Hand-over after the visit to a specialist maker of carving machines, who sells through dealers to sculptors, set builders and mould makers. He wants a six-axis milling robot on its own stand, complete with a milling spindle, for busts, ornaments and moulds in foam, wood and soft stone. He expects to sell 200 a year. It is a premium product: accuracy and easy service come before cost.

What it must do:
- Reach 2,900 mm (to the nearest 10 mm) from its upright axis to the centre of the wrist.
- Carry 180 kg, spindle included, with the centre of mass up to 200 mm from the middle of the tool flange. Customers own tools for ISO 9409-1-160-6-M10, so that is the flange.
- At 2 m from the upright axis, bring the wrist to any height from 1 m to 3 m above the floor.
- Work all round the stand, with no dead sector.
- Turn at 90°/s or more on the three main axes and 150°/s on the wrist axes.
- Return to a point within 0.1 mm.
- Cut with at least 7 kW, and change tools without a hand at the spindle.

Limits:
- Under 2,000 kg with stand and spindle, on a floor area of 1.2 m square.
- Dusty, unheated workshops, up to 40 °C. Supply is 400 V three-phase and 6 bar air. The control cabinet stands apart and is not part of this job.
- Mechanical stops on the three main axes to ISO 10218-1, good for full load, speed and reach.
- Dealers lift the arm with truck forks of 150 × 60 mm. They must be able to change a motor and find an axis' zero again without returning the robot.

The maker is a machine builder with his own machining and welding. He has no machine for finishing gear teeth after hardening, and a small crew with one crane does the assembly.

**Design reasoning**

## What 180 kg asks of a stretched arm

The shoulder is worst off with the arm stretched level. The payload's centre is then 2.99 m ahead of it: 180 × 9.81 × 2.99 = 5.3 kN·m. With the arm's own weight I estimate 11.2 kN·m. Working all round needs at least 360° of travel on A1, and the height band fixes where the shoulder stands.

## Shoulder height and arm lengths

The shoulder (A2) is 350 mm ahead of A1, the link arm is 1,350 long and the forearm 1,200, with a 41 mm drop. A2 stops 5° above level, so the reach is 350 + 1,350 cos 5° + 1,201 = 2,896 mm.

The shoulder stands 675 above the robot's foot and the stand is 1,200 high, which puts it at 1,875. At 2 m out the wrist then covers 0.83 to 3.82 m.

| Choice | Taken | Alternative | Why it loses |
|---|---|---|---|
| Mounting | 1,200 stand | On the floor | 3 m high at 2 m out is 2.85 m from the shoulder; the arm has 2.55 |
| Shoulder relief | Gas-loaded cylinder | None | 11.2 kN·m against a rated 5.3 |
| | | Counterweight 0.6 m behind | 7.1 kN·m needs 1,200 kg; the total passes 2,000 |
| A4, A5 motors | Behind the elbow | At the wrist | 22 kg moved 1.27 m forward adds 0.27 kN·m at the shoulder |
| A1 stop | Trailing stop | Fixed finger | ±173.7° leaves a dead sector |
| Spindle | Across the flange | In line | Its axis lies 89 mm from the flange; in line, its middle would be over 200 away |

The link arm bows to the right, so the forearm passes beside it.

## Holding the shoulder up

The balancer has a 63 bore and a 36 rod, so 2,099 mm² of oil area. At 174 bar it pulls 36.5 kN on a 195 mm lever: 7.1 kN·m. That leaves 4.1 for the drive. Two bought diaphragm accumulators hold the nitrogen.

I estimate 247 bar at the end of a full-speed stroke at 55 °C. At 275 bar the barrel's 5 mm wall sees 27.5 × 63 / 10 = 173 N/mm². A rupture disc opens at 330, where the wall sees 208.

## Six drives

Bought servo motors with spring brakes drive bought cycloidal reducers. The reducers' preloaded bearing pairs carry the next link.

| Axis | Need, kN·m | Motor × ratio | Rated / peak, kN·m | °/s |
|---|---|---|---|---|
| A1 | about 3,200 kg·m² to full speed in 0.5 s: 12 | 25 N·m × 257 | 4.9 / 12 | 105 |
| A2 | 4.1 after the balancer; up to about 4.7 with the forearm level to the rear | 25 × 267 | 5.3 / 14 | 101 |
| A3 | payload 2.9, plus the forearm | 25 × 252 | 4.9 / 11 | 107 |
| A4 | 0.78 (180 × 9.81 × 0.44) | 11 × 199 | 1.7 / 3.6 | 179 |
| A5 | 0.78 | 11 × 205 | 1.7 / 3.6 | 172 |
| A6 | 0.35 (180 × 9.81 × 0.2) | 6 × 156 | 0.7 / 1.8 | 219 |

## Three drives through one wrist

The A4 and A5 motors turn two long shafts, each a 45 × 1.5 tube. Over 954 mm such a tube whirls at about 8,200 rpm and runs to 5,930. Each drives a 19:64 spur stage. A5 continues through a hollow shaft and a mitre pair at the wrist centre.

The A6 motor sits inside the forearm. A 3:1 gearhead slows its shaft before the mitre gears and a 54:46 spur pair.

The made spur stages run at 12 to 14 m/s, so their flanks need finishing after hardening. A gear shop hones them, as the maker cannot.

## A full turn and then a stop

A dog on the turning ring meets a sliding finger 6.3° early and pushes it 11.7° further, to 185.4°. Behind it waits aluminium honeycomb: 29 × 88 mm × 40 N/mm² = 102 kN, or 7.1 kJ over 70 mm. The shoe's friction brings my estimate to 8.2 kJ, against 7.7 for a full-speed crash with the drive still pushing at its rated torque. Polyurethane buffers, 42 mm across and 30 high, end the travel of A2 and A3.

## Pieces and how they are made

At 200 a year patterns pay and dies do not.

| Pieces | Material | Process and what it asks |
|---|---|---|
| Stand | S235 | Cut plate, welded; top ground flat for the robot's feet |
| Base, column, link arm, wrist body | Ductile iron | Cored sand castings; 3 mm stock on machined faces |
| Forearm, swing body | Aluminium A356 | The same; light where the lever is long |
| Wrist housing, wrist covers, spindle plate | 6061-T6 | Turned or milled |
| Spur wheels, pinions | 16MnCr5 | Hobbed, case-hardened, bores and seats ground, flanks honed |
| Long shafts, sleeves | S355 | Tube and turned ends, welded, bores ground in line, balanced |
| Tool flange, A1 stop dog and trailing stop, balancer pins, hollow and cross shafts | 42CrMo4 | Turned or milled |
| Trunnions, bearing sleeve, cable tube | C45 | Turned |
| Balancer cylinder; piston and gland | S355; ductile iron | Welded and ground; turned |
| Brackets, connector tray | S235 | Laser-cut and bent |

The forearm's A3 screws bear on an 8 mm steel ring, which spreads their pull on the aluminium.

## Stand and forks

The post is a 600 mm square box of 10 mm plate. Each kN·m tilts it by 0.011 mm at 2.9 m. The base has two fork pockets, 180 × 76. Eight M24 bolts and two pins hold it to the stand. Eight M20 anchors hold the stand to the floor, as the stretched arm would tip it.

## Cables through a turning column

Motor, spindle and signal lines rise through a 100 mm liner on A1. With 0.65 m to twist in, ±185° is 285° a metre, so I specify torsion cable for 360. One conduit runs through the link arm to the forearm's motors, and another outside it to the spindle.

## Assembly and service

1. Weld the stand and anchor it to the floor. Build column, A1 gear and base upside down, then set them on it.
2. Crane on the link arm with its two reducers, then the forearm.
3. Build the wrist drive on a bench as a closed unit and screw it on.
4. Add wrist, balancer, spindle and harness; fill with oil.

Five motors come off from outside. On each axis a gauge probe drops into a notch, which finds the zero.

## Check against the brief

- Reach: met, 2,896 mm.
- 180 kg at 200 mm: not shown. A2 holds 4.1 of its rated 5.3 kN·m stretched forward, and up to about 4.7 with the forearm level to the rear. But its drive trips at 17 A, or 5.0 kN·m, and A3's at 16, or 4.4 against about 4.1; the balancer's pull also shifts 7% with 20 °C. Both loads must be worked out, cold and at 40 °C, and the cores thickened if they fall short.
- Wrist height at 2 m: met, 0.83 to 3.82 m.
- All round: met, ±185°.
- Speeds: met, 101°/s and 172°/s at the slowest.
- Return within 0.1 mm: to be tested. No axis has an output encoder.
- Spindle: power met, 8 kW. Tool change missed: air releases the tool, but the rack that it needs is not part of this design. One must be added within reach, then tested.
- Tool flange: met, six M10 on a 160 circle.
- Mass: met by estimate, 1,688 kg.
- Floor: met, 1.0 m square where it stands. Over 1.2 m up, the rear sockets reach 619 mm from the upright axis.
- Supply: 400 V met; the cabinet's inverter feeds the spindle. The 6 bar air has its hoses, but the spindle's maker must confirm that it frees the tool.
- 40 °C: balancer pressure met by estimate; motor heat to be tested. Dust: to be tested. Cold: the buyer must name the lowest temperature, at which oils and seals are then tested.
- Stops: A1 missed by estimate: at its peak torque the drive adds 12 × 70 / 335 = 2.5 kJ, not 1.0, so the crash brings 9.2 against 8.2. Its honeycomb needs a longer stroke. A2 missed by estimate: at 5.3 m/s the payload alone brings 180 × 5.3² / 2 = 2.5 kJ, or 100 kN over 25 mm on one 42 mm buffer. A3 missed by estimate too: 0.8 kJ of payload and 1.4 of motor rotor make about 90 kN over 25 mm. Both need honeycomb like A1's, sized for the whole crash; its stroke must be fitted in without costing A2 travel, and so reach, or driving the balancer's piston into its gland.
- Forks: they fit, 150 × 60 in 180 × 76; the folded pose that keeps the arm from tipping on them is still to be worked out. Zero: met. Motor change: met on A1, missed on A2 to A6, as the brake goes with the motor and only props then hold the arm or wrist. Bolt-on locks must be designed that hold both ways, since the balancer can lift the arm; their loads and their seats on the castings are still to be worked out. The A6 motor also needs the wrist unit taken off.
- One crane: not shown. Lifting points for turning the column and base over must be designed.
- Cost: not costed.

Weak spots I accept:
- The honeycomb must be renewed after a crash.
- The long shafts run at 72% of their whirling speed.
- The bundled motor cores would bear only about 14 of 18 A if every axis pulled its rated current without end. A flat 14 A would starve A2, which can need 18 × 4.7 / 5.3 = 16, and A3, which can need 15 for about 4.1 kN·m. So the cabinet's drives trip at 10 A on A1, 17 on A2, 16 on A3, 7 on A4 and A5 and 4 on A6, each as the root mean square over two minutes. Summed as A² per mm² of core, that is 216, against 227 with every axis at 14/18 of its rated current. It leaves A1 its peak torque for only 6 s in two minutes.
- At A5's peak torque each of the 12 screws through its aluminium cover must pull 3,600 / 0.1075 / 12 / 0.15 = 18.6 kN, at a friction of 0.15. Bare heads would press the cover with 269 N/mm², close to its yield of 276; hard steel washers, 15 mm across, bring that to 165. The tightening still needs a test.

The model below still lacks the honeycomb stops of A2 and A3, the locks, the lifting points and the tool rack. The stops, A1's too, the locks, the lifting points and the open load sums hold up its release; the rack may follow, but before the first sale.

design.py (build123d, millimetres) builds the pieces and their assembly, and ends with product, the parts list, where each made piece names the folder of its shop programs. Its other words: bodies: what moves as one, the first standing still; joins: how the copies of a body hold; joints: a tree, each at 0 in the pose drawn; flexible: thin and springy; loops: pins that close a linkage; couples: gears, screws, belts and cables; followers: pushed along until they touch; order: each copy with the way it comes from, and how far; show: about six seconds of the product at work; stands: false if it is held, hung or bolted down; mounted: what a wall, door or bench holds; pushed: stays until it is moved on; yearly: how many are made in a year; spec: the ratings, loads, sizes and flows of such a product; drives: what moves each axis; tools: tool points with their payload; unit: two parts of one bought reducer or screw; harnesses: wires and cables with their ends, holds and runs, cut to length; tolerances: datums, sizes and fits that matter, by piece. Part 1 of 5:

FILE: design.py
import math
from bisect import bisect
from collections import namedtuple
from functools import cache
from itertools import accumulate

from build123d import *


# Every link has x forward, y to the robot's left and z up, as it stands with the link arm upright and the arm level.

# ---------------------------------------------------------------- axes and pose
PEDESTAL_H = 1200
A2_X, A2_Z = 350, 675
LINK_L = 1350
ARM_L, ARM_DROP = 1200, 41
FLANGE_X = 240
POSE = {"A1": -21, "A2": -60, "A3": 101, "A4": -26, "A5": -57, "A6": -1}
RANGE = {"A1": (-185, 185), "A2": (-140, -5), "A3": (-120, 155), "A4": (-350, 350), "A5": (-125, 125), "A6": (-350, 350)}

# ---------------------------------------------------------------- standards and fits
STOCK = 3  # on machined faces of castings
SLIP = 0.06  # a pilot's clearance, off the spigot
TIGHT = 0.04  # a pin's interference; bushes
SNUG = 0.012  # a seat's interference where shoulders and circlips locate; twice that elsewhere
LEAD = 0.5  # lead-in chamfer
SEAL_LEAD = (1.2, 2.08)  # the 30 degree lead-in of a bore that an O-ring enters: width, length
PITCH = {3: 0.5, 4: 0.7, 5: 0.8, 6: 1, 8: 1.25, 10: 1.5, 12: 1.75, 16: 2, 20: 2.5, 24: 3}
TAP_DRILL = {3: 2.5, 4: 3.3, 5: 4.2, 6: 5, 8: 6.8, 10: 8.5, 12: 10.2, 16: 14, 20: 17.5, 24: 21}
CLEAR = {3: 3.4, 4: 4.5, 5: 5.5, 6: 6.6, 8: 9, 10: 11, 12: 13.5, 16: 17.5, 20: 22, 24: 26}
HEAD = {3: (5.5, 2.5), 4: (7, 3), 5: (8.5, 4), 6: (10, 5), 8: (13, 6), 10: (16, 8), 12: (18, 10), 16: (24, 14)}  # ISO 4762: head, socket
KEY = {15: (5, 5, 3), 19: (6, 6, 3.5), 20: (6, 6, 3.5), 32: (10, 8, 5), 35: (8, 7, 4), 55: (8, 7, 4)}  # DIN 6885, smaller from 35 up, by shaft: width, height, depth
CIRCLIP = {15: (14.3, 20.5, 1), 20: (19, 26, 1.2), 35: (33, 42, 1.5), 50: (47, 58, 2)}  # DIN 471, by shaft: groove, outside, thickness
CORD, CORD_DEPTH, CORD_W = 3, 2.4, 4  # O-rings and their grooves: 20% squeeze, 74% fill
DRAIN_D, DRAIN_PITCH, DRAIN_L, DRAIN_SEAT = 10, 1, 8, 16  # the small plugs, DIN 908
# An axis is zeroed where the probe of a gauge cartridge on one link drops into a notch on the next: A2 at -90, A3 at 30, the others at 0
GAUGE_D, GAUGE_THREAD, GAUGE_SPAN, PROBE_GAP = 8, 10, 47, 1  # the span is from the cartridge's seat to the notch pin's
LONG_REACH, GAUGE_PAD, GAUGE_SEAT = 82, 19, 22  # the probes of A1 and A6; the cast pad under a cartridge or notch pin, and its milled seat
NOTCH_D, NOTCH_H, NOTCH_SHANK, NOTCH_L, NOTCH_DEPTH = 12, 12, 6, 36, 2
WAY = {"+X": (1, 0, 0), "-X": (-1, 0, 0), "+Y": (0, 1, 0), "-Y": (0, -1, 0), "+Z": (0, 0, 1), "-Z": (0, 0, -1)}
ON = (Align.CENTER, Align.CENTER, Align.MIN)

# Holes go in against their plane's normal; with a thread length, d is the thread's.
Holes = namedtuple("Holes", "plane points d depth thread pitch reamed", defaults=[0, 0, False])
# A machined round seat: from its floor to its top along the plane's normal, out of a rough hole; a cored one is cast with stock on wall and floor, and a sealed one takes an O-ring.
Seat = namedtuple("Seat", "plane d floor top rough fit cored sealed", defaults=[0, False, False, False])
Bolts = namedtuple("Bolts", "count size circle first", defaults=[0])
Gear = namedtuple("Gear", "module teeth")
Keyseat = namedtuple("Keyseat", "shaft middle length")
CENTRE = [(0, 0)]


# ---------------------------------------------------------------- features
def facing(way, x=0, y=0, z=0):
    """The plane through a point that looks that way."""
    return Plane((x, y, z), x_dir=WAY["+Y" if "X" in way else "+X"], z_dir=WAY[way])


def polar(r, angle):
    return r * math.cos(math.radians(angle)), r * math.sin(math.radians(angle))


def radial(r, angle, z):
    """The plane that looks away from the z axis."""
    return Plane((*polar(r, angle), z), x_dir=(0, 0, 1), z_dir=(*polar(1, angle), 0))


def around(plane, r, angle):
    """The plane moved to a place on a circle, with its x outward."""
    return Plane(plane.location * Rot(0, 0, angle) * Pos(r, 0))


def ring(bolts):
    return [polar(bolts.circle / 2, bolts.first + 360 * k / bolts.count) for k in range(bolts.count)]


def corners(x, y):
    return [(x, y), (-x, y), (-x, -y), (x, -y)]


def tapped(plane, points, size, thread, pitch=0):
    return Holes(plane, points, size, thread + math.ceil(3 * (pitch or PITCH[size])), thread, pitch)


def through(plane, points, size, depth):
    return Holes(plane, points, CLEAR[size], depth + 1)


def core_d(holes):
    """The size that is drilled."""
    if not holes.thread:
        return holes.d
    return holes.d - holes.pitch if holes.pitch else TAP_DRILL[holes.d]


def outline(points, plane=Plane.XY):
    """A closed sketch through points (x, y), or (x, y, corner radius)."""
    with BuildSketch(plane) as sketch:
        with BuildLine():
            Polyline(*[p[:2] for p in points], close=True)
        make_face()
        for x, y, radius in (p for p in points if len(p) == 3):
            fillet(sketch.vertices().sort_by_distance((x, y, 0))[0], radius)
    return sketch.sketch


def turned(profile, plane=Plane.XY, mode=Mode.ADD):
    """Revolves a profile of (radius, height) about the plane's normal."""
    half = Plane(plane.origin, x_dir=plane.x_dir, z_dir=-plane.y_dir)
    return revolve(outline(profile, half), Axis(plane.origin, plane.z_dir), mode=mode)


def disc(d, low, high, plane=Plane.XY, mode=Mode.ADD):
    with Locations(plane.offset(low)):
        Cylinder(d / 2, high - low, align=ON, mode=mode)


def slab(points, low, high, plane=Plane.XY, mode=Mode.ADD):
    extrude(outline(points, plane.offset(low)), high - low, dir=plane.z_dir, mode=mode)


def oblong(x0, x1, y0, y1, radius=0):
    return [(x, y, radius) if radius else (x, y) for x, y in ((x0, y0), (x1, y0), (x1, y1), (x0, y1))]


def stepped(steps, start=0, inside=False):
    """The (radius, height) line of a shaft or bore of steps (diameter, up to), chamfered at its ends and outer shoulders."""
    way, line = -1 if inside else 1, []
    for k, (d, end) in enumerate(steps):
        r, edge = d / 2, d / 2 - way * LEAD
        line += [(edge, start), (r, start + LEAD)] if k == 0 or way * (d - steps[k - 1][0]) > 2 * LEAD + 0.2 else [(r, start)]
        line += [(r, end - LEAD), (edge, end)] if k == len(steps) - 1 or way * (d - steps[k + 1][0]) > 2 * LEAD + 0.2 else [(r, end)]
        start = end
    return line


def round_piece(outside, inside=None):
    """Revolves what lies between an outer and an inner line, both rising along z."""
    turned(outside + (inside or [(0, outside[0][1]), (0, outside[-1][1])])[::-1])


def drill_bit(holes):
    r = core_d(holes) / 2
    mouth = [(holes.d / 2, 0), (holes.d / 2, -holes.thread), (r, -holes.thread)] if holes.thread else [(r, 0)]
    with BuildPart() as bit:
        turned([(0, 0), *mouth, (r, -holes.depth), (0, -holes.depth - 0.6 * r)])
    return bit.part


def drill(*patterns):
    bits = [drill_bit(holes) for holes in patterns]
    add([place * bit for holes, bit in zip(patterns, bits) for place in spots(holes)], mode=Mode.SUBTRACT)


def machine(*seats):
    """Cuts faces and bores; a bore that fits gets its lead-in."""
    cuts = []
    for seat in seats:
        r, (wide, long) = seat.d / 2, SEAL_LEAD if seat.sealed else (LEAD, LEAD)
        mouth = [(r, seat.top - long), (r + wide, seat.top)] if seat.fit else [(r, seat.top)]
        cuts.append(turned([(0, seat.floor), (r, seat.floor), *mouth, (0, seat.top)], seat.plane, Mode.PRIVATE))
    add(cuts, mode=Mode.SUBTRACT)


def faced(plane, d, rough=0):
    return Seat(plane, d, 0, STOCK, rough)


def bored(plane, d, depth, rough=None, cored=False, sealed=False):
    return Seat(plane, d, -depth, 0, d - 2 * STOCK if rough is None else rough, True, cored, sealed)


def core_out(*seats):
    for seat in (seat for seat in seats if seat.cored):
        disc(seat.d - 2 * STOCK, seat.floor + STOCK, seat.top + STOCK + 1, seat.plane, Mode.SUBTRACT)


def spots(holes, frame=Location()):
    """Where each hole of a pattern lies."""
    return [frame * holes.plane.location * Pos(*p) for p in holes.points]


def grooved(groove, outside, broken=0):
    """A turned groove; one that lies open to the hand has its edges broken."""
    d, low, high = groove
    turned(oblong(d / 2, outside / 2, low, high), mode=Mode.SUBTRACT)
    if broken:
        turned([(outside / 2 - broken, low), (outside / 2, low - broken), (outside / 2, high + broken), (outside / 2 - broken, high)], mode=Mode.SUBTRACT)


def clip_groove(shaft, face, way=1):
    """For a circlip that bears on a face, from above (way 1) or below."""
    d, _, thick = CIRCLIP[shaft]
    return d, *sorted((face, face + way * (thick + 0.1)))


def cord_groove(seat, middle):
    """For an O-ring in a spigot."""
    return seat - 2 * CORD_DEPTH, middle - CORD_W / 2, middle + CORD_W / 2


def keyway(shaft, low, high):
    """A hub's keyway, toward +x."""
    slab(oblong(0, keyway_top(shaft), -KEY[shaft][0] / 2, KEY[shaft][0] / 2), low, high, mode=Mode.SUBTRACT)


def keyway_top(shaft):
    return shaft / 2 + KEY[shaft][1] - KEY[shaft][2] + 0.3


def key_plane(seat):
    return Plane((seat.shaft / 2 - KEY[seat.shaft][2], 0, seat.middle), x_dir=(0, 0, 1), z_dir=(1, 0, 0))


def keyed(*seats, mode=Mode.SUBTRACT):
    """Keyseats in a shaft along z; added, they are the keys that a bought shaft comes with."""
    for seat in seats:
        key = make_key(seat)
        with Locations(key_plane(seat)):
            add(key, mode=mode)


def drain_hole(plane, depth, points=CENTRE, thread=DRAIN_L + 2):
    return Holes(plane, points, DRAIN_D, depth, thread, DRAIN_PITCH)


def gauge_hole(plane, depth):
    return Holes(plane, CENTRE, GAUGE_D, depth, GAUGE_THREAD + 2)


def notch_hole(plane):
    return Holes(plane, CENTRE, NOTCH_SHANK, NOTCH_SHANK + 1, reamed=True)


def gauge_pads(*planes):
    """The stock on a casting for the seats of its cartridges and notch pins."""
    for plane in planes:
        disc(GAUGE_PAD, -1, STOCK, plane)


def gauge_seats(*planes):
    return [faced(plane, GAUGE_SEAT) for plane in planes]


def notched(plane):
    """A 90 degree groove along the plane's x, which a probe drops into."""
    slab([(NOTCH_DEPTH, 0), (-NOTCH_DEPTH, 0), (0, -NOTCH_DEPTH)], -NOTCH_L / 2, NOTCH_L / 2, Plane(plane.origin, x_dir=plane.y_dir, z_dir=plane.x_dir), Mode.SUBTRACT)


# ---------------------------------------------------------------- sculpted bodies
def section(x, y0, y1, z0, z1, n, mid, lean, draft):
    """The outline across X at x: widest at mid, as full as n. Its +y side leans in above mid by lean."""
    y, half, edges = (y0 + y1) / 2, (y1 - y0) / 2, []
    for high, slant in ((z1 - mid, lean), (z0 - mid, 0)):
        turns = [k * math.pi / 400 for k in range(401)]
        rise = [abs(math.sin(t)) ** (2 / n) if 0 < k < 400 else 0 for k, t in enumerate(turns)]
        across = [math.copysign(abs(math.cos(t)) ** (2 / n), math.cos(t)) for t in turns]
        taper = draft * abs(high)
        fine = [Vector(x, y + (half - taper * r) * c - slant * r**1.5 * (1 + c) / 2, mid + high * r) for c, r in zip(across, rise)]
        run = [0, *accumulate((b - a).length for a, b in zip(fine, fine[1:]))]
        marks = [(bisect(run, s := run[-1] * k / 14) - 1, s) for k in range(1, 14)]
        points = [fine[0], *(fine[i] + (fine[i + 1] - fine[i]) * ((s - run[i]) / (run[i + 1] - run[i])) for i, s in marks), fine[-1]]
        ways = [Vector(0, -taper, way * high).normalized() * (run[-1] / 14) for way in (1, -1)]
        edges.append(Edge.make_spline(points, ways, parameters=list(range(15)), scale=False))
    return Wire(edges)


def even(rows, count=30):
    """Rows at even steps, on curves that pass through the given ones and never overshoot them."""
    steps = [math.hypot(b[0] - a[0], max(abs(v - u) for u, v in zip(a[1:5], b[1:5]))) for a, b in zip(rows, rows[1:])]
    rates = [[(v - u) / h for u, v in zip(a, b)] for a, b, h in zip(rows, rows[1:], steps)]
    slopes = [rates[0], *([2 * p * q / (p + q) if p * q > 0 else 0 for p, q in zip(a, b)] for a, b in zip(rates, rates[1:])), rates[-1]]
    for i in range(count):
        s, k = i * sum(steps) / (count - 1), 0
        while k < len(steps) - 1 and s > steps[k]:
            s, k = s - steps[k], k + 1
        t, h = s / steps[k], steps[k]
        yield [(1 + 2 * t) * (1 - t) ** 2 * a + t * (1 - t) ** 2 * h * p + t * t * (3 - 2 * t) * b + t * t * (t - 1) * h * q
               for a, b, p, q in zip(rows[k], rows[k + 1], slopes[k], slopes[k + 1])]


def body(rows, at=Plane.XY, draft=2):
    """A smooth solid along X through rows (x, y0, y1, z0, z1, n, mid, lean); mid and lean may be left off."""
    rows = [(*r, (r[3] + r[4]) / 2, 0) if len(r) == 6 else (*r, 0)[:8] for r in rows]
    return Solid.make_loft([at * section(*r, math.tan(math.radians(draft))) for r in even(rows)])


# ---------------------------------------------------------------- servo motors (bought): flange face on z = 0, shaft toward +z
Motor = namedtuple("Motor", "square length flange pilot bolts shaft reach journal bearing")
MAIN_MOTOR = Motor(186, 228, 16, 180, Bolts(4, 12, 215, 45), 32, 58, 40, 80)
WRIST_MOTOR = Motor(126, 238, 12, 110, Bolts(4, 8, 130, 45), 19, 44, 25, 52)
HAND_MOTOR = Motor(96, 200, 10, 80, Bolts(4, 6, 100, 45), 15, 30, 20, 42)  # inside the arm
MOTOR_SPIGOT, MOTOR_CAP, MOTOR_BEARING_W = 3, 16, 15
SOCKET_OUT = 24


def motor_stack(m):
    """Where the front bearing, stator, rear bearing, brake and resolver begin, back from the flange"""
    return {"front": -5, "stator": -26, "rear": 85 - m.length, "brake": 66 - m.length, "resolver": 30 - m.length}


def motor_sockets(m):
    """For power and resolver: on the side, or at the back of the motor that lies inside the arm."""
    return [facing("-Z", 0, side * 15, 2 - m.length) if m is HAND_MOTOR else facing("+X", m.square / 2 - 4, side * 20, 40 - m.length) for side in (1, -1)]


def motor_holes(m, seat):
    return tapped(seat, ring(m.bolts), m.bolts.size, 1.5 * m.bolts.size + 4)


@cache
def make_motor_housing(m):
    half, z, room = m.square / 2, motor_stack(m), 0.38 * m.square
    with BuildPart() as housing:
        with BuildSketch():
            RectangleRounded(m.square, m.square, 0.08 * m.square)
        extrude(amount=-m.flange)
        for size, top, bottom in ((m.square - 6, -m.flange, MOTOR_CAP - m.length), (m.square, -m.flange - 14, z["rear"] + 12), (m.square, z["rear"] + 9, 24 - m.length)):
            with BuildSketch(Plane.XY.offset(top)) as shell:
                Rectangle(size, size)
                chamfer(shell.vertices(), 0.15 * m.square)
            extrude(amount=bottom - top)
        with BuildSketch(Plane.XY.offset(-m.flange)):
            with PolarLocations(m.bolts.circle / 2 + 10, 4, 45):
                SlotCenterToCenter(20, HEAD[m.bolts.size][0] + 6)
        extrude(amount=-m.length, mode=Mode.SUBTRACT)
        turned([(0, -m.length), (0.32 * m.square, -m.length, 5), (0.33 * m.square, MOTOR_CAP - m.length), (0, MOTOR_CAP - m.length)])
        disc(m.pilot - SLIP, -1, MOTOR_SPIGOT)
        for socket in motor_sockets(m):
            slab(oblong(-14, 14, -14, 14, 3), 0, 9, socket)
            disc(23, 9, SOCKET_OUT + 4, socket)
        seat, neck = m.bearing / 2, m.journal / 2 + 0.5
        turned([(0, MOTOR_SPIGOT), (neck, MOTOR_SPIGOT), (neck, z["front"]), (seat, z["front"]), (seat, z["stator"]), (room, z["stator"]),
                (room, z["rear"] + 4), (seat, z["rear"] + 4), (seat, z["brake"]), (room, z["brake"]), (room, z["resolver"] + 4),
                (26, z["resolver"] + 4), (26, 6 - m.length), (0, 6 - m.length)], mode=Mode.SUBTRACT)
        drill(through(Plane.XY, ring(m.bolts), m.bolts.size, m.flange))
        with BuildSketch(facing("-Z", z=MOTOR_CAP - m.length)):  # heads of the tie screws
            with PolarLocations(0.39 * m.square, 4, 45):
                Circle(4)
                RegularPolygon(2, 6, major_radius=False, mode=Mode.SUBTRACT)
        extrude(amount=3)
    return housing.part


@cache
def make_motor_stator(m):  # laminations and end windings
    z, bore, room = motor_stack(m), 0.23 * m.square + 0.8, 0.38 * m.square
    front, rear = z["stator"] - 1, z["rear"] + 5
    with BuildPart() as stator:
        turned([(bore, front - 14), (bore + 2, front - 14), (bore + 2, front, 3), (room - 3, front, 3), (room - 3, front - 14), (room, front - 14),
                (room, rear + 14), (room - 3, rear + 14), (room - 3, rear, 3), (bore + 2, rear, 3), (bore + 2, rear + 14), (bore, rear + 14)])
    return stator.part


@cache
def make_motor_rotor(m):  # shaft, key and magnets
    z = motor_stack(m)
    with BuildPart() as rotor:
        round_piece(stepped([(12, z["resolver"] + 2), (m.journal - SLIP, z["rear"]), (m.journal + 5, z["rear"] + 19), (round(0.46 * m.square), z["stator"] - 15),
                             (m.journal + 5, z["front"] - MOTOR_BEARING_W), (m.journal - SLIP, MOTOR_SPIGOT + 1), (m.shaft - SLIP / 2, m.reach)], 9 - m.length))
        keyed(Keyseat(m.shaft, m.reach / 2 + 2, m.reach - 12), mode=Mode.ADD)
    return rotor.part


def motor_bearings(m, place):
    return [place * Pos(0, 0, motor_stack(m)[end] - MOTOR_BEARING_W) * make_ring(m.journal, m.bearing, MOTOR_BEARING_W) for end in ("front", "rear")]


@cache
def make_motor_brake(m):  # magnet body, friction disc and end plate
    top, r, bore = motor_stack(m)["brake"], 0.34 * m.square, m.journal / 2
    with BuildPart() as brake:
        turned([(bore + 3, top), (r, top), (r, top - 21), (r - 6, top - 21), (r - 6, top - 26), (r, top - 26), (r, top - 30), (bore + 3, top - 30),
                (bore + 3, top - 26), (bore + 0.1, top - 26), (bore + 0.1, top - 21), (bore + 3, top - 21)])
    return brake.part


@cache
def make_motor_resolver(m):  # size 21
    top = motor_stack(m)["resolver"]
    with BuildPart() as resolver:
        round_piece(stepped([(44, top - 14), (52, top - 4), (44, top)], top - 18), stepped([(12.2, top)], top - 18, True))
    return resolver.part


# ---------------------------------------------------------------- planetary gearhead of A6 (bought): output face on z = 0, with the motor's flange and shaft
# It takes the motor's 5690 rpm down to 1900, so that the wrist's mitre gears run at 5 m/s and its spur pair at 11.
GEARHEAD_RATIO, GEARHEAD_L = 3, 70
PLANET_D, PLANET_Z, SUN_D = 64, (-40, -24), 28
GEARHEAD_BEARING, GEARHEAD_SEAL = (HAND_MOTOR.journal, 47, 19), (HAND_MOTOR.journal, 35, 7)


def make_gearhead_case():
    m = HAND_MOTOR
    rooms = [(m.pilot, MOTOR_SPIGOT + 1 - GEARHEAD_L), (SUN_D + SLIP, PLANET_Z[0] - 0.1), (PLANET_D + 2, PLANET_Z[1] + 0.1), (GEARHEAD_BEARING[1], PLANET_Z[1] + GEARHEAD_BEARING[2]),
             (GEARHEAD_SEAL[1], MOTOR_SPIGOT)]
    with BuildPart() as case:
        with BuildSketch():
            RectangleRounded(m.square, m.square, 0.08 * m.square)
        extrude(amount=-GEARHEAD_L)
        disc(m.pilot - SLIP, -1, MOTOR_SPIGOT)
        turned([(0, -GEARHEAD_L), *stepped(rooms, -GEARHEAD_L, True), (0, MOTOR_SPIGOT)], mode=Mode.SUBTRACT)
        drill(through(Plane.XY, ring(m.bolts), m.bolts.size, GEARHEAD_L))
    return case.part


def make_gearhead_input():  # the sun wheel, bored for the motor
    m, mouth = HAND_MOTOR, MOTOR_SPIGOT + 1 - GEARHEAD_L
    with BuildPart() as sun:
        round_piece(stepped([(SUN_D, PLANET_Z[1] - 5)], mouth))
        disc(m.shaft, mouth, m.reach + 1 - GEARHEAD_L, mode=Mode.SUBTRACT)
        keyway(m.shaft, mouth, m.reach - GEARHEAD_L)
    return sun.part


def make_gearhead_output():  # the carrier, with its planets
    m = HAND_MOTOR
    with BuildPart() as carrier:
        round_piece(stepped([(PLANET_D, PLANET_Z[1]), (m.journal - SLIP, MOTOR_SPIGOT + 1), (m.shaft - SLIP / 2, m.reach)], PLANET_Z[0]))
        disc(SUN_D + 1, PLANET_Z[0], PLANET_Z[1] - 4.5, mode=Mode.SUBTRACT)
        keyed(Keyseat(m.shaft, m.reach / 2 + 2, m.reach - 12), mode=Mode.ADD)
    return carrier.part


# ---------------------------------------------------------------- cycloidal reducers (bought): carrier face on z = 0, body toward +z
# carrier: diameter, flange thickness, bore. nose: diameter, from. flange: diameter, from, to. pilot: diameter, to. race: a main bearing's section.
Reducer = namedtuple("Reducer", "carrier nose flange pilot race case_bolts carrier_bolts scallop closed")
A1_GEAR = Reducer((360, 30, 150), (415, 10), (487, 48, 128), (420, 140), 26, Bolts(18, 12, 458, 10), Bolts(18, 16, 250), (19, 36), False)
A2_GEAR = Reducer((290, 30, 47), (330, 10), (400, 26, 61), (330, 135), 24, Bolts(24, 12, 368), Bolts(16, 16, 148), (13, 14), True)
A3_GEAR = Reducer((236, 24, 47), (272, 8), (330, 21, 46), (270, 90), 18, Bolts(24, 10, 302), Bolts(15, 16, 144), (11, 10), True)
A4_GEAR = Reducer((176, 20, 61), (198, 5), (238, 35, 70), (196, 105), 13, Bolts(12, 10, 218, 15), Bolts(16, 8, 154), None, False)
A5_GEAR = Reducer((160, 14, 31), (190, 3), (238, 58, 73), (190, 83), 12, Bolts(12, 8, 215, 15), Bolts(10, 12, 112, -3), None, True)
A6_GEAR = Reducer((140, 18, 31), (166, 6), (210, 23, 53), (156, 67), 11, Bolts(8, 10, 188, 22.5), Bolts(10, 10, 76), None, False)
SEAL_LIP, SEAL_W, END_COVER = 7, 8, 5
# The carriers of A2 and A3 are closed, with blind threads, and a lip seal in each shuts the oil room round the input shaft
INPUT_SEAL, INPUT_CONE = (45, 62, 8), (41.6, 5)
# All six run in oil. A1 drains just above its seal; A2 and A3 each have a plug to fill and one to drain
CASE_PLUGS = {A1_GEAR: [radial(206.5, 100, 25)], A2_GEAR: [radial(199, turn, 50) for turn in (172.5, 337.5)], A3_GEAR: [radial(164, turn, 38.5) for turn in (97.5, 247.5)]}
A1_ZERO, A1_NOTCH_R = 138, 243
A1_NOTCH = radial(A1_NOTCH_R, A1_ZERO, 94)
A4_NOTCH = facing("-Z", A4_GEAR.case_bolts.circle / 2, 0, A4_GEAR.flange[1])
A6_GAUGE_AT = (A6_GEAR.case_bolts.circle / 2, -122)  # radius and angle
UNIT_BOLTS = Bolts(2, 8, A4_GEAR.case_bolts.circle, 60)  # they keep the wrist drive closed when it is off the arm
UNIT_HOLES = through(facing("-Z", z=A4_GEAR.flange[1]), ring(UNIT_BOLTS), 8, A4_GEAR.flange[2] - A4_GEAR.flange[1])
CASE_EXTRAS = {A1_GEAR: [notch_hole(A1_NOTCH)], A4_GEAR: [notch_hole(A4_NOTCH), UNIT_HOLES],
               A6_GEAR: [through(facing("+Z", z=A6_GEAR.flange[2]), [polar(*A6_GAUGE_AT)], 6, A6_GEAR.flange[2] - A6_GEAR.flange[1])]}
PILOT_RINGS = {A1_GEAR: [134], A5_GEAR: [51, 78], A6_GEAR: [60]}  # where O-rings lie on the cases
FACE_RINGS = {A4_GEAR: 120, A5_GEAR: 130, A6_GEAR: 45}  # bores of the O-rings in the carriers' faces
SLEEVE_BOLTS = Bolts(6, 6, 82)
SLEEVE_SEAT_HOLES = tapped(facing("-Z"), ring(SLEEVE_BOLTS), 6, 12)
A5_COLLAR = (44, 2)  # the shoulder behind the mitre gear: diameter, up to


def carrier_end(g):
    return g.pilot[1] - (END_COVER + 1 if g.closed else 0)


def main_bearing_z(g):
    return g.carrier[1] + 1, carrier_end(g) - 5 - g.race


def scallop_size(g, less=0):
    return 2.4 * g.scallop[0] - less, 2 * g.scallop[0] - less, 0.6 * g.scallop[0]


def case_holes(g):
    """The A5 case is screwed on from behind, the others from the carrier's side."""
    plane = facing("+Z", z=g.flange[2]) if g is A5_GEAR else facing("-Z", z=g.flange[1])
    return through(plane, ring(g.case_bolts), g.case_bolts.size, g.flange[2] - g.flange[1])


def carrier_holes(g):
    if g is A5_GEAR:
        grip = carrier_end(g) - g.carrier_bolts.size - 1
        return through(facing("+Z", z=grip), ring(g.carrier_bolts), g.carrier_bolts.size, grip)
    return tapped(facing("-Z"), ring(g.carrier_bolts), g.carrier_bolts.size, 1.5 * g.carrier_bolts.size + 2)


@cache
def make_reducer_case(g):
    bore, (front, rear) = g.carrier[0] / 2, main_bearing_z(g)
    end = [(bore, g.pilot[1] - END_COVER), (0, g.pilot[1] - END_COVER), (0, g.pilot[1])] if g.closed else [(bore, g.pilot[1])]
    pilot = [(g.pilot[0] - SLIP, g.flange[2] + 14), (g.pilot[0] - 12, g.pilot[1])] if g.closed and g.scallop else [(g.pilot[0] - SLIP, g.pilot[1])]
    with BuildPart() as case:
        round_piece(stepped([(g.nose[0] - SLIP, g.flange[1]), (g.flange[0], g.flange[2]), *pilot], g.nose[1]),
                    [(bore + SEAL_LIP, g.nose[1]), (bore + SEAL_LIP, front), (bore, front), (bore, front + g.race),
                     (bore - g.race / 2, front + g.race), (bore - g.race / 2, rear), (bore, rear), *end])  # the pin ring lies between the bearings
        for plane in CASE_PLUGS.get(g, []) + [A1_NOTCH] * (g is A1_GEAR):
            disc(14.5, 0, 2, plane, Mode.SUBTRACT)
        for plane in CASE_PLUGS.get(g, ()):
            drill(drain_hole(plane, plane.origin.dot(plane.z_dir) - bore - 5.5))
            if plane.origin.Z > front:  # a gallery leads past the bearing
                disc(4, front - 1, plane.origin.Z, Plane(plane.z_dir * (bore + 4.5)), Mode.SUBTRACT)
        drill(case_holes(g), *CASE_EXTRAS.get(g, ()))
        for z in PILOT_RINGS.get(g, ()):
            grooved(cord_groove(g.pilot[0], z), g.pilot[0])
        if g is A5_GEAR:  # two windows let the carrier's screws in
            with BuildSketch(Plane.XY.offset(g.pilot[1])):
                Circle(g.carrier_bolts.circle / 2 + 11)
                Circle(24, mode=Mode.SUBTRACT)
                Rectangle(g.pilot[0], 11, mode=Mode.SUBTRACT)
            extrude(amount=-END_COVER, mode=Mode.SUBTRACT)
        if g.scallop:
            with BuildSketch(Plane.XY.offset(g.flange[1])):
                with PolarLocations(g.flange[0] / 2, g.case_bolts.count, g.case_bolts.first + 180 / g.case_bolts.count):
                    RectangleRounded(*scallop_size(g))
            extrude(amount=g.scallop[1], mode=Mode.SUBTRACT)
    return case.part


@cache
def make_reducer_carrier(g):  # with its cranks and cycloidal discs
    (d, flange, bore), (front, rear) = g.carrier, main_bearing_z(g)
    spigot = [(HUB_BORE - SLIP, 0)] if g is A5_GEAR else []
    with BuildPart() as carrier:
        round_piece(stepped([*spigot, (d - SLIP, flange), (d - 1.4 * g.race, front), (d - 2 * g.race - SLIP, rear + g.race), (d - 1.4 * g.race, carrier_end(g))], -4 * len(spigot)),
                    stepped([(bore, flange), (bore + 8, flange + 10), (bore, carrier_end(g))], -4 * len(spigot), True))
        drill(carrier_holes(g))
        if g in FACE_RINGS:
            turned(oblong((FACE_RINGS[g] + CORD - CORD_W) / 2, (FACE_RINGS[g] + CORD + CORD_W) / 2, 0, CORD_DEPTH), mode=Mode.SUBTRACT)
        if g in (A2_GEAR, A3_GEAR):
            machine(bored(facing("-Z"), INPUT_SEAL[1], INPUT_SEAL[2] + 1), Seat(facing("-Z"), bore + 8, -INPUT_SEAL[2] - 4, 0))
        if g is A4_GEAR:
            drill(SLEEVE_SEAT_HOLES)
        if g is A5_GEAR:
            machine(*[Seat(Plane(place), 19, 0, g.race + 2) for place in spots(carrier_holes(g))], Seat(Plane.XY, A5_COLLAR[0] + 2, -5, A5_COLLAR[1] + 1))
    return carrier.part


def main_bearings(g, place):  # angular contact, preloaded
    return [place * Pos(0, 0, z) * make_ring(g.carrier[0] - 2 * g.race, g.carrier[0], g.race) for z in main_bearing_z(g)]


def main_seal(g, place):
    return place * Pos(0, 0, g.nose[1] + 1) * make_shaft_seal(g.carrier[0], g.carrier[0] + 2 * SEAL_LIP, SEAL_W)


def input_journal(g, end):
    """The steps of an input shaft where it runs in its carrier."""
    _, flange, bore = g.carrier
    return [(bore - SLIP, flange + 0.1), (bore + 7, flange + 9.9), (bore - SLIP, end)]


# ---------------------------------------------------------------- standard parts
@cache
def make_screw(size, length):
    """ISO 4762."""
    head, socket = HEAD[size]
    with BuildPart() as screw:
        turned([(0, -length), (size / 2 - 0.6, -length), (size / 2, 0.6 - length), (size / 2, 0), (head / 2, 0), (head / 2, 0.9 * size), (head / 2 - 0.1 * size, size), (0, size)])
        with BuildSketch(Plane.XY.offset(size)):
            RegularPolygon(socket / 2, 6, major_radius=False)
        extrude(amount=-0.55 * size, mode=Mode.SUBTRACT)
    return screw.part


def screws(frame, holes, length, over=0):
    """A screw in each hole of a pattern, its head so far over the pattern's plane."""
    size = holes.d if holes.thread else next(s for s, d in CLEAR.items() if d == holes.d)
    return [place * Pos(0, 0, over) * make_screw(size, length) for place in spots(holes, frame)]


@cache
def make_hexagon(flats, height, bore=0, shank=0, length=0):
    """A nut, standoff or hexagon bolt."""
    with BuildPart() as hexagon:
        with BuildSketch():
            RegularPolygon(flats / 2, 6, major_radius=False)
        extrude(amount=height)
        if shank:
            round_piece(stepped([(shank, 1)], -length))
        if bore:
            disc(bore, 0, height, mode=Mode.SUBTRACT)
    return hexagon.part


@cache
def make_ring(bore, outside, width):
    """A bearing ring, bush or washer, standing on z = 0."""
    with BuildPart() as part:
        with BuildSketch():
            Circle(outside / 2)
            Circle(bore / 2, mode=Mode.SUBTRACT)
        extrude(amount=width)
    return part.part


def raceway(bearing, play=0):
    bore, outside, width = bearing
    land, groove = (bore + 0.32 * (outside - bore)) / 2 + play, 0.06 * (outside - bore)
    return [(land, 10 * play), (land, width / 2 - 2 * groove), (land - groove, width / 2), (land, width / 2 + 2 * groove), (land, width - 10 * play)]


@cache
def make_inner_ring(bearing):
    bore, _, width = bearing
    with BuildPart() as inner:
        round_piece(raceway(bearing), [(bore / 2, 0), (bore / 2, width)])
    return inner.part


@cache
def make_outer_ring(bearing):
    bore, outside, width = bearing
    land = (bore + 0.72 * (outside - bore)) / 2
    with BuildPart() as outer:
        round_piece([(land, 0.3), (land, 0), (outside / 2, 0), (outside / 2, width), (land, width), (land, width - 0.3)], raceway(bearing, 0.03))
    return outer.part


@cache
def make_circlip(shaft):
    bore, outside, width = CIRCLIP[shaft]
    with BuildPart() as clip:
        with BuildSketch():
            Circle(outside / 2)
            Circle(bore / 2, mode=Mode.SUBTRACT)
            Rectangle(outside, 3, align=(Align.MIN, Align.CENTER), mode=Mode.SUBTRACT)
            with Locations(*[polar((bore + outside) / 4, turn) for turn in (340 / shaft, -340 / shaft)]):
                Circle(0.85, mode=Mode.SUBTRACT)
        extrude(amount=width)
    return clip.part


def circlip(place, shaft, face, way=1):
    """Its gap lies away from the key."""
    return place * Location((0, 0, face + min(0, way * CIRCLIP[shaft][2])), (0, 0, 180)) * make_circlip(shaft)


@cache
def make_o_ring(bore):
    with BuildPart() as seal:
        Torus((bore + CORD) / 2, CORD / 2)
    return seal.part


def o_ring(place, seat, middle):
    return place * Pos(0, 0, middle) * make_o_ring(round(seat - 2 * CORD_DEPTH))


@cache
def make_shaft_seal(shaft, outside, width):
    r, h = shaft / 2, (outside - shaft) / 2
    with BuildPart() as seal:
        turned([(r + a * h, b * width) for a, b in ((0.25, 0), (1, 0), (1, 1), (0.75, 1), (0.75, 0.3), (0.4, 0.3), (0.4, 0.9), (0.2, 0.9), (-0.1, 0.7))])
    return seal.part


@cache
def make_key(seat):
    width, height, _ = KEY[seat.shaft]
    with BuildPart() as key:
        with BuildSketch():
            SlotOverall(seat.length, width)
        extrude(amount=height)
    return key.part


@cache
def make_set_screw(d, length):
    """From z = 0 down."""
    with BuildPart() as pin:
        round_piece(stepped([(d, 0)], -length))
    return pin.part


@cache
def make_locating_pin(d, length, diamond=False):
    """From z = 0 down: a slip fit, then a press fit. A diamond pin leaves play along x."""
    with BuildPart() as pin:
        round_piece(stepped([(d + TIGHT, -length / 2), (d - SLIP, 0)], -length))
        for side in (1, -1) if diamond else ():
            slab([(side * d * x, d * y) for x, y in ((0.06, -0.55), (0.35, 0), (0.06, 0.55), (1, 0.55), (1, -0.55))], -1 - length / 2, 1, mode=Mode.SUBTRACT)
    return pin.part


PLUG_D, PLUG_PITCH, PLUG_L, PLUG_TAP = 18, 1.5, 12, 15  # DIN 908
PLUG_PAD, PLUG_SEAT = 27, 30  # on the column, the cast pad under a plug and the milled seat that its ring seals on
PLUG_SPOT, PLUG_SUNK = 25, 1.5  # on the swing body, a DIN 3852 spot face


@cache
def make_oil_plug(d, length, head, rim, socket):
    with BuildPart() as plug:
        round_piece(stepped([(d, 0), (head, rim)], -length))
        with BuildSketch(Plane.XY.offset(rim)):
            RegularPolygon(socket / 2, 6, major_radius=False)
        extrude(amount=1 - 2 * rim, mode=Mode.SUBTRACT)
    return plug.part


@cache
def make_gauge_cartridge(reach):
    """Takes the dial gauge by which an axis is zeroed."""
    hexagon = make_hexagon(17, 6, shank=GAUGE_D, length=GAUGE_THREAD)
    with BuildPart() as cartridge:
        add(hexagon)
        round_piece(stepped([(14, 10), (16, 20)], 5))
        turned([(0, -reach), (0.3, -reach), (1.5, 2 - reach), (1.5, 6 - reach), (3, 6 - reach), (3, 0), (0, 0)])
    return cartridge.part


NOTCH_PIN_LINE = stepped([(NOTCH_SHANK + 2 * SNUG, 0), (NOTCH_D, NOTCH_H)], -NOTCH_SHANK)


@cache
def make_notch_pin():
    with BuildPart() as pin:
        round_piece(NOTCH_PIN_LINE)
        notched(Plane.XY.offset(NOTCH_H))
    return pin.part


def make_small_fitting(flats, length, head):
    """A grease nipple or breather with an M8x1 stud; head is its outline over the hexagon."""
    nut = make_hexagon(flats, 4, shank=8, length=length)
    with BuildPart() as fitting:
        add(nut)
        round_piece(head)
        disc(3, -length, head[-1][1] - 2, mode=Mode.SUBTRACT)
    return fitting.part


Buffer = namedtuple("Buffer", "d height size stud")
MAIN_BUFFER, WRIST_BUFFER = Buffer(42, 30, 10, 14), Buffer(20, 8, 6, 6)


@cache
def make_buffer(b):
    with BuildPart() as buffer:
        turned([(0, -b.stud), (b.size / 2, -b.stud), (b.size / 2, 0), (b.d / 2, 0), (b.d / 2, b.height, b.d // 10), (0, b.height)])
    return buffer.part


def buffer_hole(b, plane):
    return tapped(plane, CENTRE, b.size, b.stud + 2 * PITCH[b.size])


# DIN 3015-1 clamps of groups 6 and 3, each of two like halves: they stand on z = 0 and the line runs along x.
Clamp = namedtuple("Clamp", "bore height span length pad")
TRUNK_CLAMP, ARM_CLAMP, HOSE_CLAMP, LINE_CLAMP = Clamp(48, 66, 66, 86, 90), Clamp(48, 66, 66, 86, 96), Clamp(48, 66, 66, 86, 96), Clamp(22, 36, 33, 50, 60)
CLAMP_W = 30


def clamp_plane(origin, along, up):
    return Plane(origin, x_dir=WAY[along], z_dir=WAY[up])


def clamp_holes(clamp, plane):
    return tapped(plane, [(0, clamp.span / 2), (0, -clamp.span / 2)], 6, 12)


def clamp_pad(clamp, plane, depth):
    """The cast pad under a clamp."""
    half = clamp.pad / 2
    loft([outline(oblong(-18 - grow, 18 + grow, -half - grow, half + grow, 8 + grow), plane.offset(z)) for z, grow in ((0, 0), (-depth, depth / 8))])


@cache
def make_clamp_half(clamp):
    with BuildPart() as half:
        slab(oblong(-CLAMP_W / 2, CLAMP_W / 2, -clamp.length / 2, clamp.length / 2, 6), 0, clamp.height / 2)
        disc(clamp.bore, -CLAMP_W, CLAMP_W, facing("+X"), Mode.SUBTRACT)
        with Locations(*[(x, y, clamp.height / 2) for x, y in clamp_holes(clamp, Plane.XY).points]):
            CounterBoreHole(CLEAR[6] / 2, 5.5, clamp.height - clamp_grip(clamp))
    return half.part


def clamp_halves(clamp, places):
    """The lower and the upper half at each place."""
    return [place * Pos(0, 0, clamp.height / 2) * Rot(turn, 0, 0) * make_clamp_half(clamp) for place in places for turn in (180, 0)]


def clamp_grip(clamp):
    return (clamp.height - 5) // 10 * 10


def clamp_screws(clamp, places):
    return [s for place in places for s in screws(place, clamp_holes(clamp, Plane.XY), clamp_grip(clamp) + 10, clamp_grip(clamp))]


def boss(plane, d, depth):
    """A round cast boss, its face in the plane."""
    turned([(0, 0), (d / 2, 0, 2), (d / 2 + depth / 8, -depth), (0, -depth)], plane)


def gauge_lug(plane, thick, root):
    """The cast lug that holds a gauge cartridge out over the next link."""
    slab([(-root, -24), (13, -11, 8), (13, 11, 8), (-root, 24)], -thick, 0, plane)


# ---------------------------------------------------------------- base
FOOT_W, FOOT_R, FOOT_T, FOOT_PAD, FOOT_RELIEF = 830, 470, 30, 222, 10
BASE_H, A1_Z, BASE_ROOF = 228, 222, 192
BASE_PLANS = [(FOOT_T - 2, (352, 130, 200), (200, 412, 40)), (182, (240, 130, 200), (112, 390, 40)), (198, (214, 122, 190), (96, 374, 30))]  # height, nose corner, wing corner
FORK_POCKET = (186, 366, 96, 172)  # for a lift truck: y from, to, z from, to
TOWER_BACK, TOWER_HALF, TOWER_H, HEAD_Z = -370, 115, 300, 196
HEAD_R, HEAD_ARC, HEAD_HALF = (308, 385), 45, 130  # the tower's head curves round A1, and is flat at the back
TOWER_RIB, TOWER_RIB_Y = [(-336, FOOT_T - 4), (-312, HEAD_Z + 2), (-205, HEAD_Z + 2), (-310, FOOT_T - 4)], (154, 168)
STOP_R, STOP_W, STOP_ARC, STOP_FLOOR = 335, 30, 36.5, 210  # the trailing stop's slot
WINDOW_R, WINDOW_ARC, STOP_SILL = 314, 28, 234  # the window for its finger
TUBE_D, TUBE_BORE, TUBE_FLANGE = 120, 110, 160  # the cable tube through A1
FOOT_POINTS = [polar(435, corner + side) for corner in range(45, 360, 90) for side in (-7, 7)]
PIN_POINTS = [polar(430, 45), polar(430, 225)]
BASE_TOP = facing("+Z", z=BASE_H)
FOOT_HOLES = through(facing("+Z", z=FOOT_T), FOOT_POINTS, 24, FOOT_T + STOCK)
BASE_PIN_HOLES = Holes(facing("+Z", z=FOOT_T), PIN_POINTS, 20, FOOT_T + STOCK + 1, reamed=True)
A1_CARRIER_HOLES = through(facing("-Z", z=BASE_ROOF), ring(A1_GEAR.carrier_bolts), 16, A1_Z - BASE_ROOF)
STOP_COVER_HOLES = tapped(facing("+Z", z=TOWER_H), [polar(366, 180 + side * turn) for turn in (14, 35) for side in (1, -1)], 8, 16)
# The cartridge of A1 screws into a post of the casting, beside the stop's cover, so the zero is kept when the stop is opened
A1_GAUGE_R = A1_NOTCH_R + NOTCH_H + PROBE_GAP + LONG_REACH
A1_GAUGE = radial(A1_GAUGE_R, A1_ZERO, A1_Z + A1_NOTCH.origin.Z)
POST_TOP = A1_GAUGE.origin.Z + 10
TRAY_HOLES = Holes(facing("+Z", z=FOOT_T), [(-394, 104), (-394, -104)], 6, 21, 14)
HOOD_HOLES = [Holes(facing(way, -354, side * TOWER_HALF, 115), [(0, 52), (0, -52)], 6, 18, 10) for way, side in (("+Y", 1), ("-Y", -1))]
BASE_EARTH_HOLE = tapped(facing("-X", TOWER_BACK, 90, 188), CENTRE, 6, 14)
BASE_HOLES = [FOOT_HOLES, BASE_PIN_HOLES, A1_CARRIER_HOLES, STOP_COVER_HOLES, TRAY_HOLES, BASE_EARTH_HOLE, *HOOD_HOLES, gauge_hole(A1_GAUGE, 28)]
BASE_SEATS = [faced(BASE_TOP, 404, 350), bored(BASE_TOP, A1_GEAR.carrier[0], BASE_H - A1_Z, 130, True), bored(facing("+Z", z=A1_Z), TUBE_FLANGE, 6, 130),
              faced(facing("-Z", z=BASE_ROOF), 284, 216)]


def stop_slot(r=STOP_R, arc=STOP_ARC, floor=STOP_FLOOR, stock=0):
    with BuildSketch(Plane.XY.offset(floor + stock)) as slot:
        SlotArc(Edge.make_circle(r, start_angle=180 - arc, end_angle=180 + arc), STOP_W - 2 * stock)
    return slot.sketch


def stop_window(stock=0):
    return stop_slot(WINDOW_R, WINDOW_ARC, STOP_SILL, stock)


def head_plan(inner, arc, z):
    """The tower's head from a radius outward, so many degrees to each side."""
    with BuildSketch(Plane.XY.offset(z)) as plan:
        Polygon((0, 0), polar(HEAD_R[1], 180 - HEAD_ARC), (TOWER_BACK, HEAD_HALF), (TOWER_BACK, -HEAD_HALF), polar(HEAD_R[1], 180 + HEAD_ARC), align=None)
        Polygon((0, 0), polar(600, 180 - arc), polar(600, 180 + arc), align=None, mode=Mode.INTERSECT)
        Circle(inner, mode=Mode.SUBTRACT)
        fillet(plan.vertices(), 5)
    return plan.sketch


def gauge_post(stock=0):
    return outline(oblong(HEAD_R[0] + 4, A1_GAUGE_R + stock, -GAUGE_SEAT / 2, GAUGE_SEAT / 2), around(Plane.XY.offset(TOWER_H), 0, A1_ZERO))


def foot_plate():
    with BuildSketch() as plate:
        Circle(FOOT_R)
        Rectangle(FOOT_W, FOOT_W, mode=Mode.INTERSECT)
    return plate.sketch


def base_plan(z, nose, wing):
    quarter = [nose, wing]
    half = quarter + [(-x, y, r) for x, y, r in quarter[::-1]]
    return outline(half + [(x, -y, r) for x, y, r in half[::-1]], Plane.XY.offset(z))


@cache
def base_casting():
    plate = foot_plate()
    with BuildPart() as base:
        extrude(Pos(0, 0, FOOT_RELIEF) * plate, FOOT_T - FOOT_RELIEF)
        with BuildSketch(Plane.XY.offset(-STOCK)):
            add(plate)
            Rectangle(2 * FOOT_PAD, FOOT_W, mode=Mode.SUBTRACT)
            Rectangle(FOOT_W, 2 * FOOT_PAD, mode=Mode.SUBTRACT)
        extrude(amount=FOOT_RELIEF + STOCK)
        loft([base_plan(*plan) for plan in BASE_PLANS], ruled=True)
        turned([(0, FOOT_T - 4), (372, FOOT_T - 4), (300, 110, 150), (236, 202, 30), (200, 204, 8), (198, BASE_H + STOCK), (0, BASE_H + STOCK)])
        slab(oblong(TOWER_BACK, -170, -TOWER_HALF, TOWER_HALF, 6), FOOT_T - 4, HEAD_Z)
        # the head with its sill, the web that ties it to the cone, and a rib under each end
        for inner, top in ((HEAD_R[0], TOWER_H + STOCK), (HEAD_R[0] - 18, STOP_SILL - STOCK), (190, STOP_FLOOR - 2)):
            extrude(head_plan(inner, HEAD_ARC, HEAD_Z), top - HEAD_Z, dir=(0, 0, 1))
        for side in (1, -1):
            slab(TOWER_RIB, *sorted(side * y for y in TOWER_RIB_Y), SIDE)
        extrude(gauge_post(STOCK), POST_TOP - TOWER_H, dir=(0, 0, 1))
        for cored in (stop_slot(stock=STOCK), stop_window(STOCK)):
            extrude(cored, TOWER_H - STOP_FLOOR, dir=(0, 0, 1), mode=Mode.SUBTRACT)
        # hollow from beneath, with a tunnel for the harness at the rear
        loft([outline(oblong(-x, x, -y, y, r), Plane.XY.offset(z)) for z, x, y, r in ((0, 352, 172, 110), (BASE_ROOF - 6, 208, 168, 120))], mode=Mode.SUBTRACT)
        disc(300, 150, BASE_ROOF - STOCK, mode=Mode.SUBTRACT)
        disc(216, 150, BASE_ROOF + 4, mode=Mode.SUBTRACT)
        disc(130, 150, BASE_H + STOCK, mode=Mode.SUBTRACT)
        core_out(*BASE_SEATS)
        slab(oblong(-100, 100, FOOT_T, 180, 4), TOWER_BACK, -150, facing("+X"), Mode.SUBTRACT)
        near, far, low, high = FORK_POCKET
        for side in (1, -1):
            slab(oblong(side * near, side * far, low, high, 14), -400, 400, facing("+X"), Mode.SUBTRACT)
            loft([outline([(x0, side * near, 20), (x1, side * y, 25), (-x1, side * y, 25), (-x0, side * near, 20)], Plane.XY.offset(z))
                  for z, x0, x1, y in ((0, 306, 196, 398), (low - 14, 260, 158, 386))], mode=Mode.SUBTRACT)
            # a window in the pocket's floor and a relief in its roof
            slab([(x, side * y, 20) for x, y in ((160, near + 18), (100, far - 18), (-100, far - 18), (-160, near + 18))], low - 20, high + 11, mode=Mode.SUBTRACT)
    return base.part

def make_base():
    casting, post = base_casting(), gauge_post()
    with BuildPart() as base:
        add(casting)
        disc(2 * FOOT_R + 10, -STOCK, 0, mode=Mode.SUBTRACT)
        with BuildSketch(Plane.XY.offset(TOWER_H)):
            Circle(FOOT_R)
            add(Pos(0, 0, -TOWER_H) * post, mode=Mode.SUBTRACT)
        extrude(amount=POST_TOP - TOWER_H, mode=Mode.SUBTRACT)
        machine(*BASE_SEATS)
        for milled in (stop_slot(), stop_window()):
            extrude(milled, TOWER_H - STOP_FLOOR, dir=(0, 0, 1), mode=Mode.SUBTRACT)
        drill(*BASE_HOLES)
    return base.part


# ---------------------------------------------------------------- rotating column
COLUMN_Z = A1_Z + A1_GEAR.flange[2]
COLUMN_ROWS = [(-519, -150, -50, 582, 622, 3, 602, 0), (-503, -172, -14, 556, 648, 4, 600, 0), (-465, -180, 36, 522, 679, 5, 590, 4), (-400, -172, 100, 478, 676, 5, 560, 12),
               (-320, -160, 160, 430, 670, 5, 530, 22), (-240, -152, 196, 386, 674, 5, 500, 34), (-100, -148, 226, 362, 692, 5, 480, 48), (30, -146, 230, 360, 732, 5, 480, 62),
               (120, -140, 224, 360, 803, 5, 480, 78), (240, -126, 208, 368, 864, 6, 490, 86), (350, -104, 184, 412, 881, 7, 530, 72), (450, -84, 150, 480, 855, 7, 580, 46),
               (515, -66, 120, 552, 798, 7, 630, 22), (547, -52, 102, 616, 734, 6, 660, 8), (556, -40, 88, 660, 690, 4, 675, 0)]
COLUMN_ROOM = [(-482, -110, -14, 570, 634, 3, 598, 0), (-452, -136, 24, 544, 656, 4, 585, 4), (-385, -140, 76, 500, 654, 4, 560, 12), (-320, -140, 138, 455, 651, 4, 530, 22), (-240, -133, 176, 432, 655, 4, 500, 32),
               (-100, -129, 207, 428, 673, 4, 480, 44),
               (30, -127, 211, 428, 710, 4, 480, 58), (120, -121, 205, 428, 778, 4, 480, 74), (240, -107, 189, 428, 843, 5, 490, 82), (350, -85, 164, 440, 862, 5, 530, 68),
               (450, -64, 129, 506, 833, 5, 580, 44), (505, -50, 104, 566, 784, 5, 630, 22), (534, -36, 84, 630, 720, 4, 660, 8)]
COLUMN_WALL = 18
DECK_LOW = 404  # the roof of the A1 gear room
A1_PINION, A1_WHEEL = Gear(2.5, 24), Gear(2.5, 112)
A1_MOTOR_X = -A1_PINION.module * (A1_PINION.teeth + A1_WHEEL.teeth) / 2
A1_MOTOR_SEAT = facing("+Z", A1_MOTOR_X, 0, 550)
A2_MOTOR_SEAT = facing("+Y", A2_X, 50, A2_Z)
SHOULDER = facing("-Y", A2_X, 0, A2_Z)
CARRIER_SUNK, HEAD_ROOM = 6, 21  # a carrier's pilot, and the room for screw heads under a motor
BALANCER_Y, EYE_W, PIN_D, PIN_L = -250, 44, 40, 150
PIVOT_X, PIVOT_Z, EAR_R = -449, 602, 62
PIVOT = facing("-Y", PIVOT_X, BALANCER_Y + EYE_W / 2 + 0.5, PIVOT_Z)
B6910 = (50, 72, 12)
TUBE_SEAL = (TUBE_D, 140, 12)
MAST_PAD = facing("+Z", 0, 118, 742)
OUTRIGGER_PAD = facing("+Z", 0, -212, 440)
COLUMN_PLUGS = [facing("+Z", 105, -170, 446), facing("+Z", -105, -170, 446)]  # A1 oil is filled through one while the other vents
RIB_Y = (28, 72)  # the link arm's rib
A2_NOTCH = around(facing("+Y", y=-RIB_Y[0]), 224, -10)  # on the link arm
A2_GAUGE = Plane(Pos(A2_X, 0, A2_Z) * A2_NOTCH.offset(GAUGE_SPAN).location)
SIDE_BOSSES = [facing("+Y", x, y, z) for x in (20, -62) for y, z in ((224, 560), (233, 470))]  # for extra loads
RECESS_RIBS, RECESS_RIB_T = (55, 80, 105, 255, 280, 305), 10  # round the shoulder motor
NOSE_BEAD = around(A2_MOTOR_SEAT, 196, 8)
TAIL_LUG = [(-440, 510), (-436, 462, 10), (-408, 468, 20), (-368, 445, 20), (-358, 416, 10), (-320, 440), (-319, 512, 40), (-400, 514)]
COLUMN_EARTH_HOLE = tapped(facing("+Z", 85, 45, 788), CENTRE, 6, 14)
A2_CARRIER_HOLES = through(A2_MOTOR_SEAT.offset(-HEAD_ROOM), ring(A2_GEAR.carrier_bolts), 16, 23)
MAST_HOLES = tapped(MAST_PAD, [(-24, 0), (24, 0)], 8, 14)
OUTRIGGER_HOLES = tapped(OUTRIGGER_PAD, [(-22, 0), (22, 0)], 10, 16)
LOCK_AT = 120  # from a pin's head to the cross hole that the tip of its lock screw stands in
PIVOT_PAD = facing("+Z", PIVOT_X, PIVOT.origin.Y - EYE_W - 1 + LOCK_AT, PIVOT_Z + 80)
PIVOT_LOCK_HOLES = [through(PIVOT_PAD, CENTRE, 10, 41), Holes(PIVOT_PAD, CENTRE, 10, 70, 65)]
KEEPER_HOLES = tapped(facing("-Z", A1_MOTOR_X, 0, DECK_LOW), [(0, 43), (0, -43)], 6, 12)  # for two washers under the pinion's bearing
COLUMN_HOLES = [tapped(facing("-Z", z=COLUMN_Z), ring(A1_GEAR.case_bolts), 12, 24), motor_holes(MAIN_MOTOR, A1_MOTOR_SEAT), motor_holes(MAIN_MOTOR, A2_MOTOR_SEAT),
                A2_CARRIER_HOLES, MAST_HOLES, OUTRIGGER_HOLES, *PIVOT_LOCK_HOLES, KEEPER_HOLES, *[Holes(p, CENTRE, PLUG_D, 46, PLUG_TAP, PLUG_PITCH) for p in COLUMN_PLUGS],
                gauge_hole(A2_GAUGE, 19), COLUMN_EARTH_HOLE, *[tapped(p, CENTRE, 10, 14) for p in SIDE_BOSSES]]
COLUMN_SEATS = [faced(facing("-Z", z=COLUMN_Z), 492, 414), bored(facing("-Z", z=COLUMN_Z), A1_GEAR.pilot[0], 16, sealed=True),
                bored(facing("-Z", z=DECK_LOW), TUBE_SEAL[1], TUBE_SEAL[2], 128), bored(facing("-Z", A1_MOTOR_X, 0, DECK_LOW), B6910[1] - SNUG, B6910[2], 64),
                faced(A1_MOTOR_SEAT, 244, 174), bored(A1_MOTOR_SEAT, MAIN_MOTOR.pilot, 5),
                faced(SHOULDER, 424, 284), bored(SHOULDER, A2_GEAR.carrier[0], CARRIER_SUNK, 100, True),
                faced(A2_MOTOR_SEAT, 256, 174), bored(A2_MOTOR_SEAT, MAIN_MOTOR.pilot, HEAD_ROOM, 100, True),
                faced(PIVOT, 120, PIN_D - 8)]
COLUMN_GAUGE_SEATS, COLUMN_PLUG_SEATS = gauge_seats(A2_GAUGE), [faced(p, PLUG_SEAT) for p in COLUMN_PLUGS]
FIXTURE_HOLES = through(SHOULDER.offset(-11), ring(Bolts(6, 6, 85)), 6, 13)  # they hold the column for milling
A2_STOPS = (211, 266)  # the faces that the link arm's buffers meet, at -143 and -3.7 degrees
PIVOT_BORE = Holes(PIVOT, CENTRE, PIN_D, 127, reamed=True)


def link_sweep(grow):
    """What the link arm's hub and buffers sweep; its two ends are the stops of A2."""
    with BuildSketch(SHOULDER.offset(STOCK - grow * 1.4)) as sweep:
        Circle(328 + grow)
        Polygon((0, 0), polar(600, A2_STOPS[0] + grow / 4), polar(600, A2_STOPS[1] - grow / 4), align=None, mode=Mode.SUBTRACT)
        Circle(222 + grow)
    return sweep.sketch


@cache
def column_casting():
    room = body(COLUMN_ROOM) - extrude(link_sweep(COLUMN_WALL), 300, mode=Mode.PRIVATE)
    room -= [around(A2_MOTOR_SEAT.offset(-10), 200, turn) * Box(160, RECESS_RIB_T, 190, align=ON, mode=Mode.PRIVATE) for turn in RECESS_RIBS]
    with BuildPart() as column:
        add(body(COLUMN_ROWS))
        turned([(0, COLUMN_Z - STOCK), (243, COLUMN_Z - STOCK), (242, 408, 40), (150, 462, 120), (0, 470)])
        turned([(0, -46), (20, -46, 6), (20, 52, 18), (0, 52)], NOSE_BEAD)
        add(room, mode=Mode.SUBTRACT)
        extrude(link_sweep(0), 300, mode=Mode.SUBTRACT)
        # the recess of the shoulder motor
        disc(344, -A2_MOTOR_SEAT.origin.Y + 2, -12, SHOULDER)
        loft([outline(oblong(-back, r, -r, r, r - 2), A2_MOTOR_SEAT.offset(y)) for y, back, r in ((-2, 160, 142), (170, 250, 158))], mode=Mode.SUBTRACT)
        disc(252, -4, STOCK, A2_MOTOR_SEAT)
        turned([(0, 10), (52, 10), (50, -26), (35, -26), (35, -39), (50, -39), (52, -60), (0, -60)], A2_MOTOR_SEAT, Mode.SUBTRACT)
        core_out(*COLUMN_SEATS)
        slab([(236, 390, 10), (286, 406, 20), (298, 440), (236, 440)], -110, 40, SIDE, Mode.SUBTRACT)  # the floor under the shoulder is cored
        # the well of the A1 motor and the harness
        slab([(-302, -124, 70), (-40, -124, 60), (64, -40, 50), (64, 70, 50), (-70, 126, 60), (-302, 126, 110)], A1_MOTOR_SEAT.origin.Z - 2, 900, mode=Mode.SUBTRACT)
        slab([(-310, 700), (-250, 634, 80), (-20, 634, 20), (30, 760), (-310, 760)], 60, 200, SIDE, Mode.SUBTRACT)
        turned([(0, -135), (58, -135), (58, -90, 20), (120, -32, 8), (120, STOCK), (0, STOCK)], A1_MOTOR_SEAT)
        turned([(0, -150), (32, -150), (32, -80, 20), (87, -29, 10), (87, STOCK), (0, STOCK)], A1_MOTOR_SEAT, Mode.SUBTRACT)
        turned([(0, COLUMN_Z - STOCK), (207, COLUMN_Z - STOCK), (207, COLUMN_Z + 14), (214, COLUMN_Z + 15), (214, DECK_LOW, 3), (64, DECK_LOW), (64, 500), (0, 500)], mode=Mode.SUBTRACT)
        turned([(0, -125), (EAR_R, -125), (EAR_R, -32, 8), (53, -21, 8), (53, STOCK), (0, STOCK)], PIVOT)  # its neck clears the cylinder's cap
        disc(PIN_D - 8, -130, STOCK, PIVOT, Mode.SUBTRACT)
        for pad, depth in ((MAST_PAD, 52), (OUTRIGGER_PAD, 26)):
            slab(oblong(-40, 40, -18, 18, 8), -depth, 0, pad)
        for plane in COLUMN_PLUGS:
            boss(plane, 34, 24)
            disc(PLUG_PAD, -1, STOCK, plane)
        for plane in (*SIDE_BOSSES, COLUMN_EARTH_HOLE.plane):
            boss(plane, 24, 30)
        gauge_lug(A2_GAUGE, 17, 30)
        gauge_pads(A2_GAUGE)
        slab(oblong(-25, 25, -14, 30, 8), -24, 0, PIVOT_PAD)
        slab(TAIL_LUG, 112, 168, SIDE)
    return column.part


def make_column():
    casting = column_casting()
    with BuildPart() as column:
        add(casting)
        machine(*COLUMN_SEATS, *COLUMN_GAUGE_SEATS, *COLUMN_PLUG_SEATS)
        drill(FIXTURE_HOLES, PIVOT_BORE, *COLUMN_HOLES)
    return column.part


# ---------------------------------------------------------------- link arm: origin on A2, z toward A3
LINK_AT = Plane((0, 0, 0), x_dir=(0, 0, 1), z_dir=(-1, 0, 0))
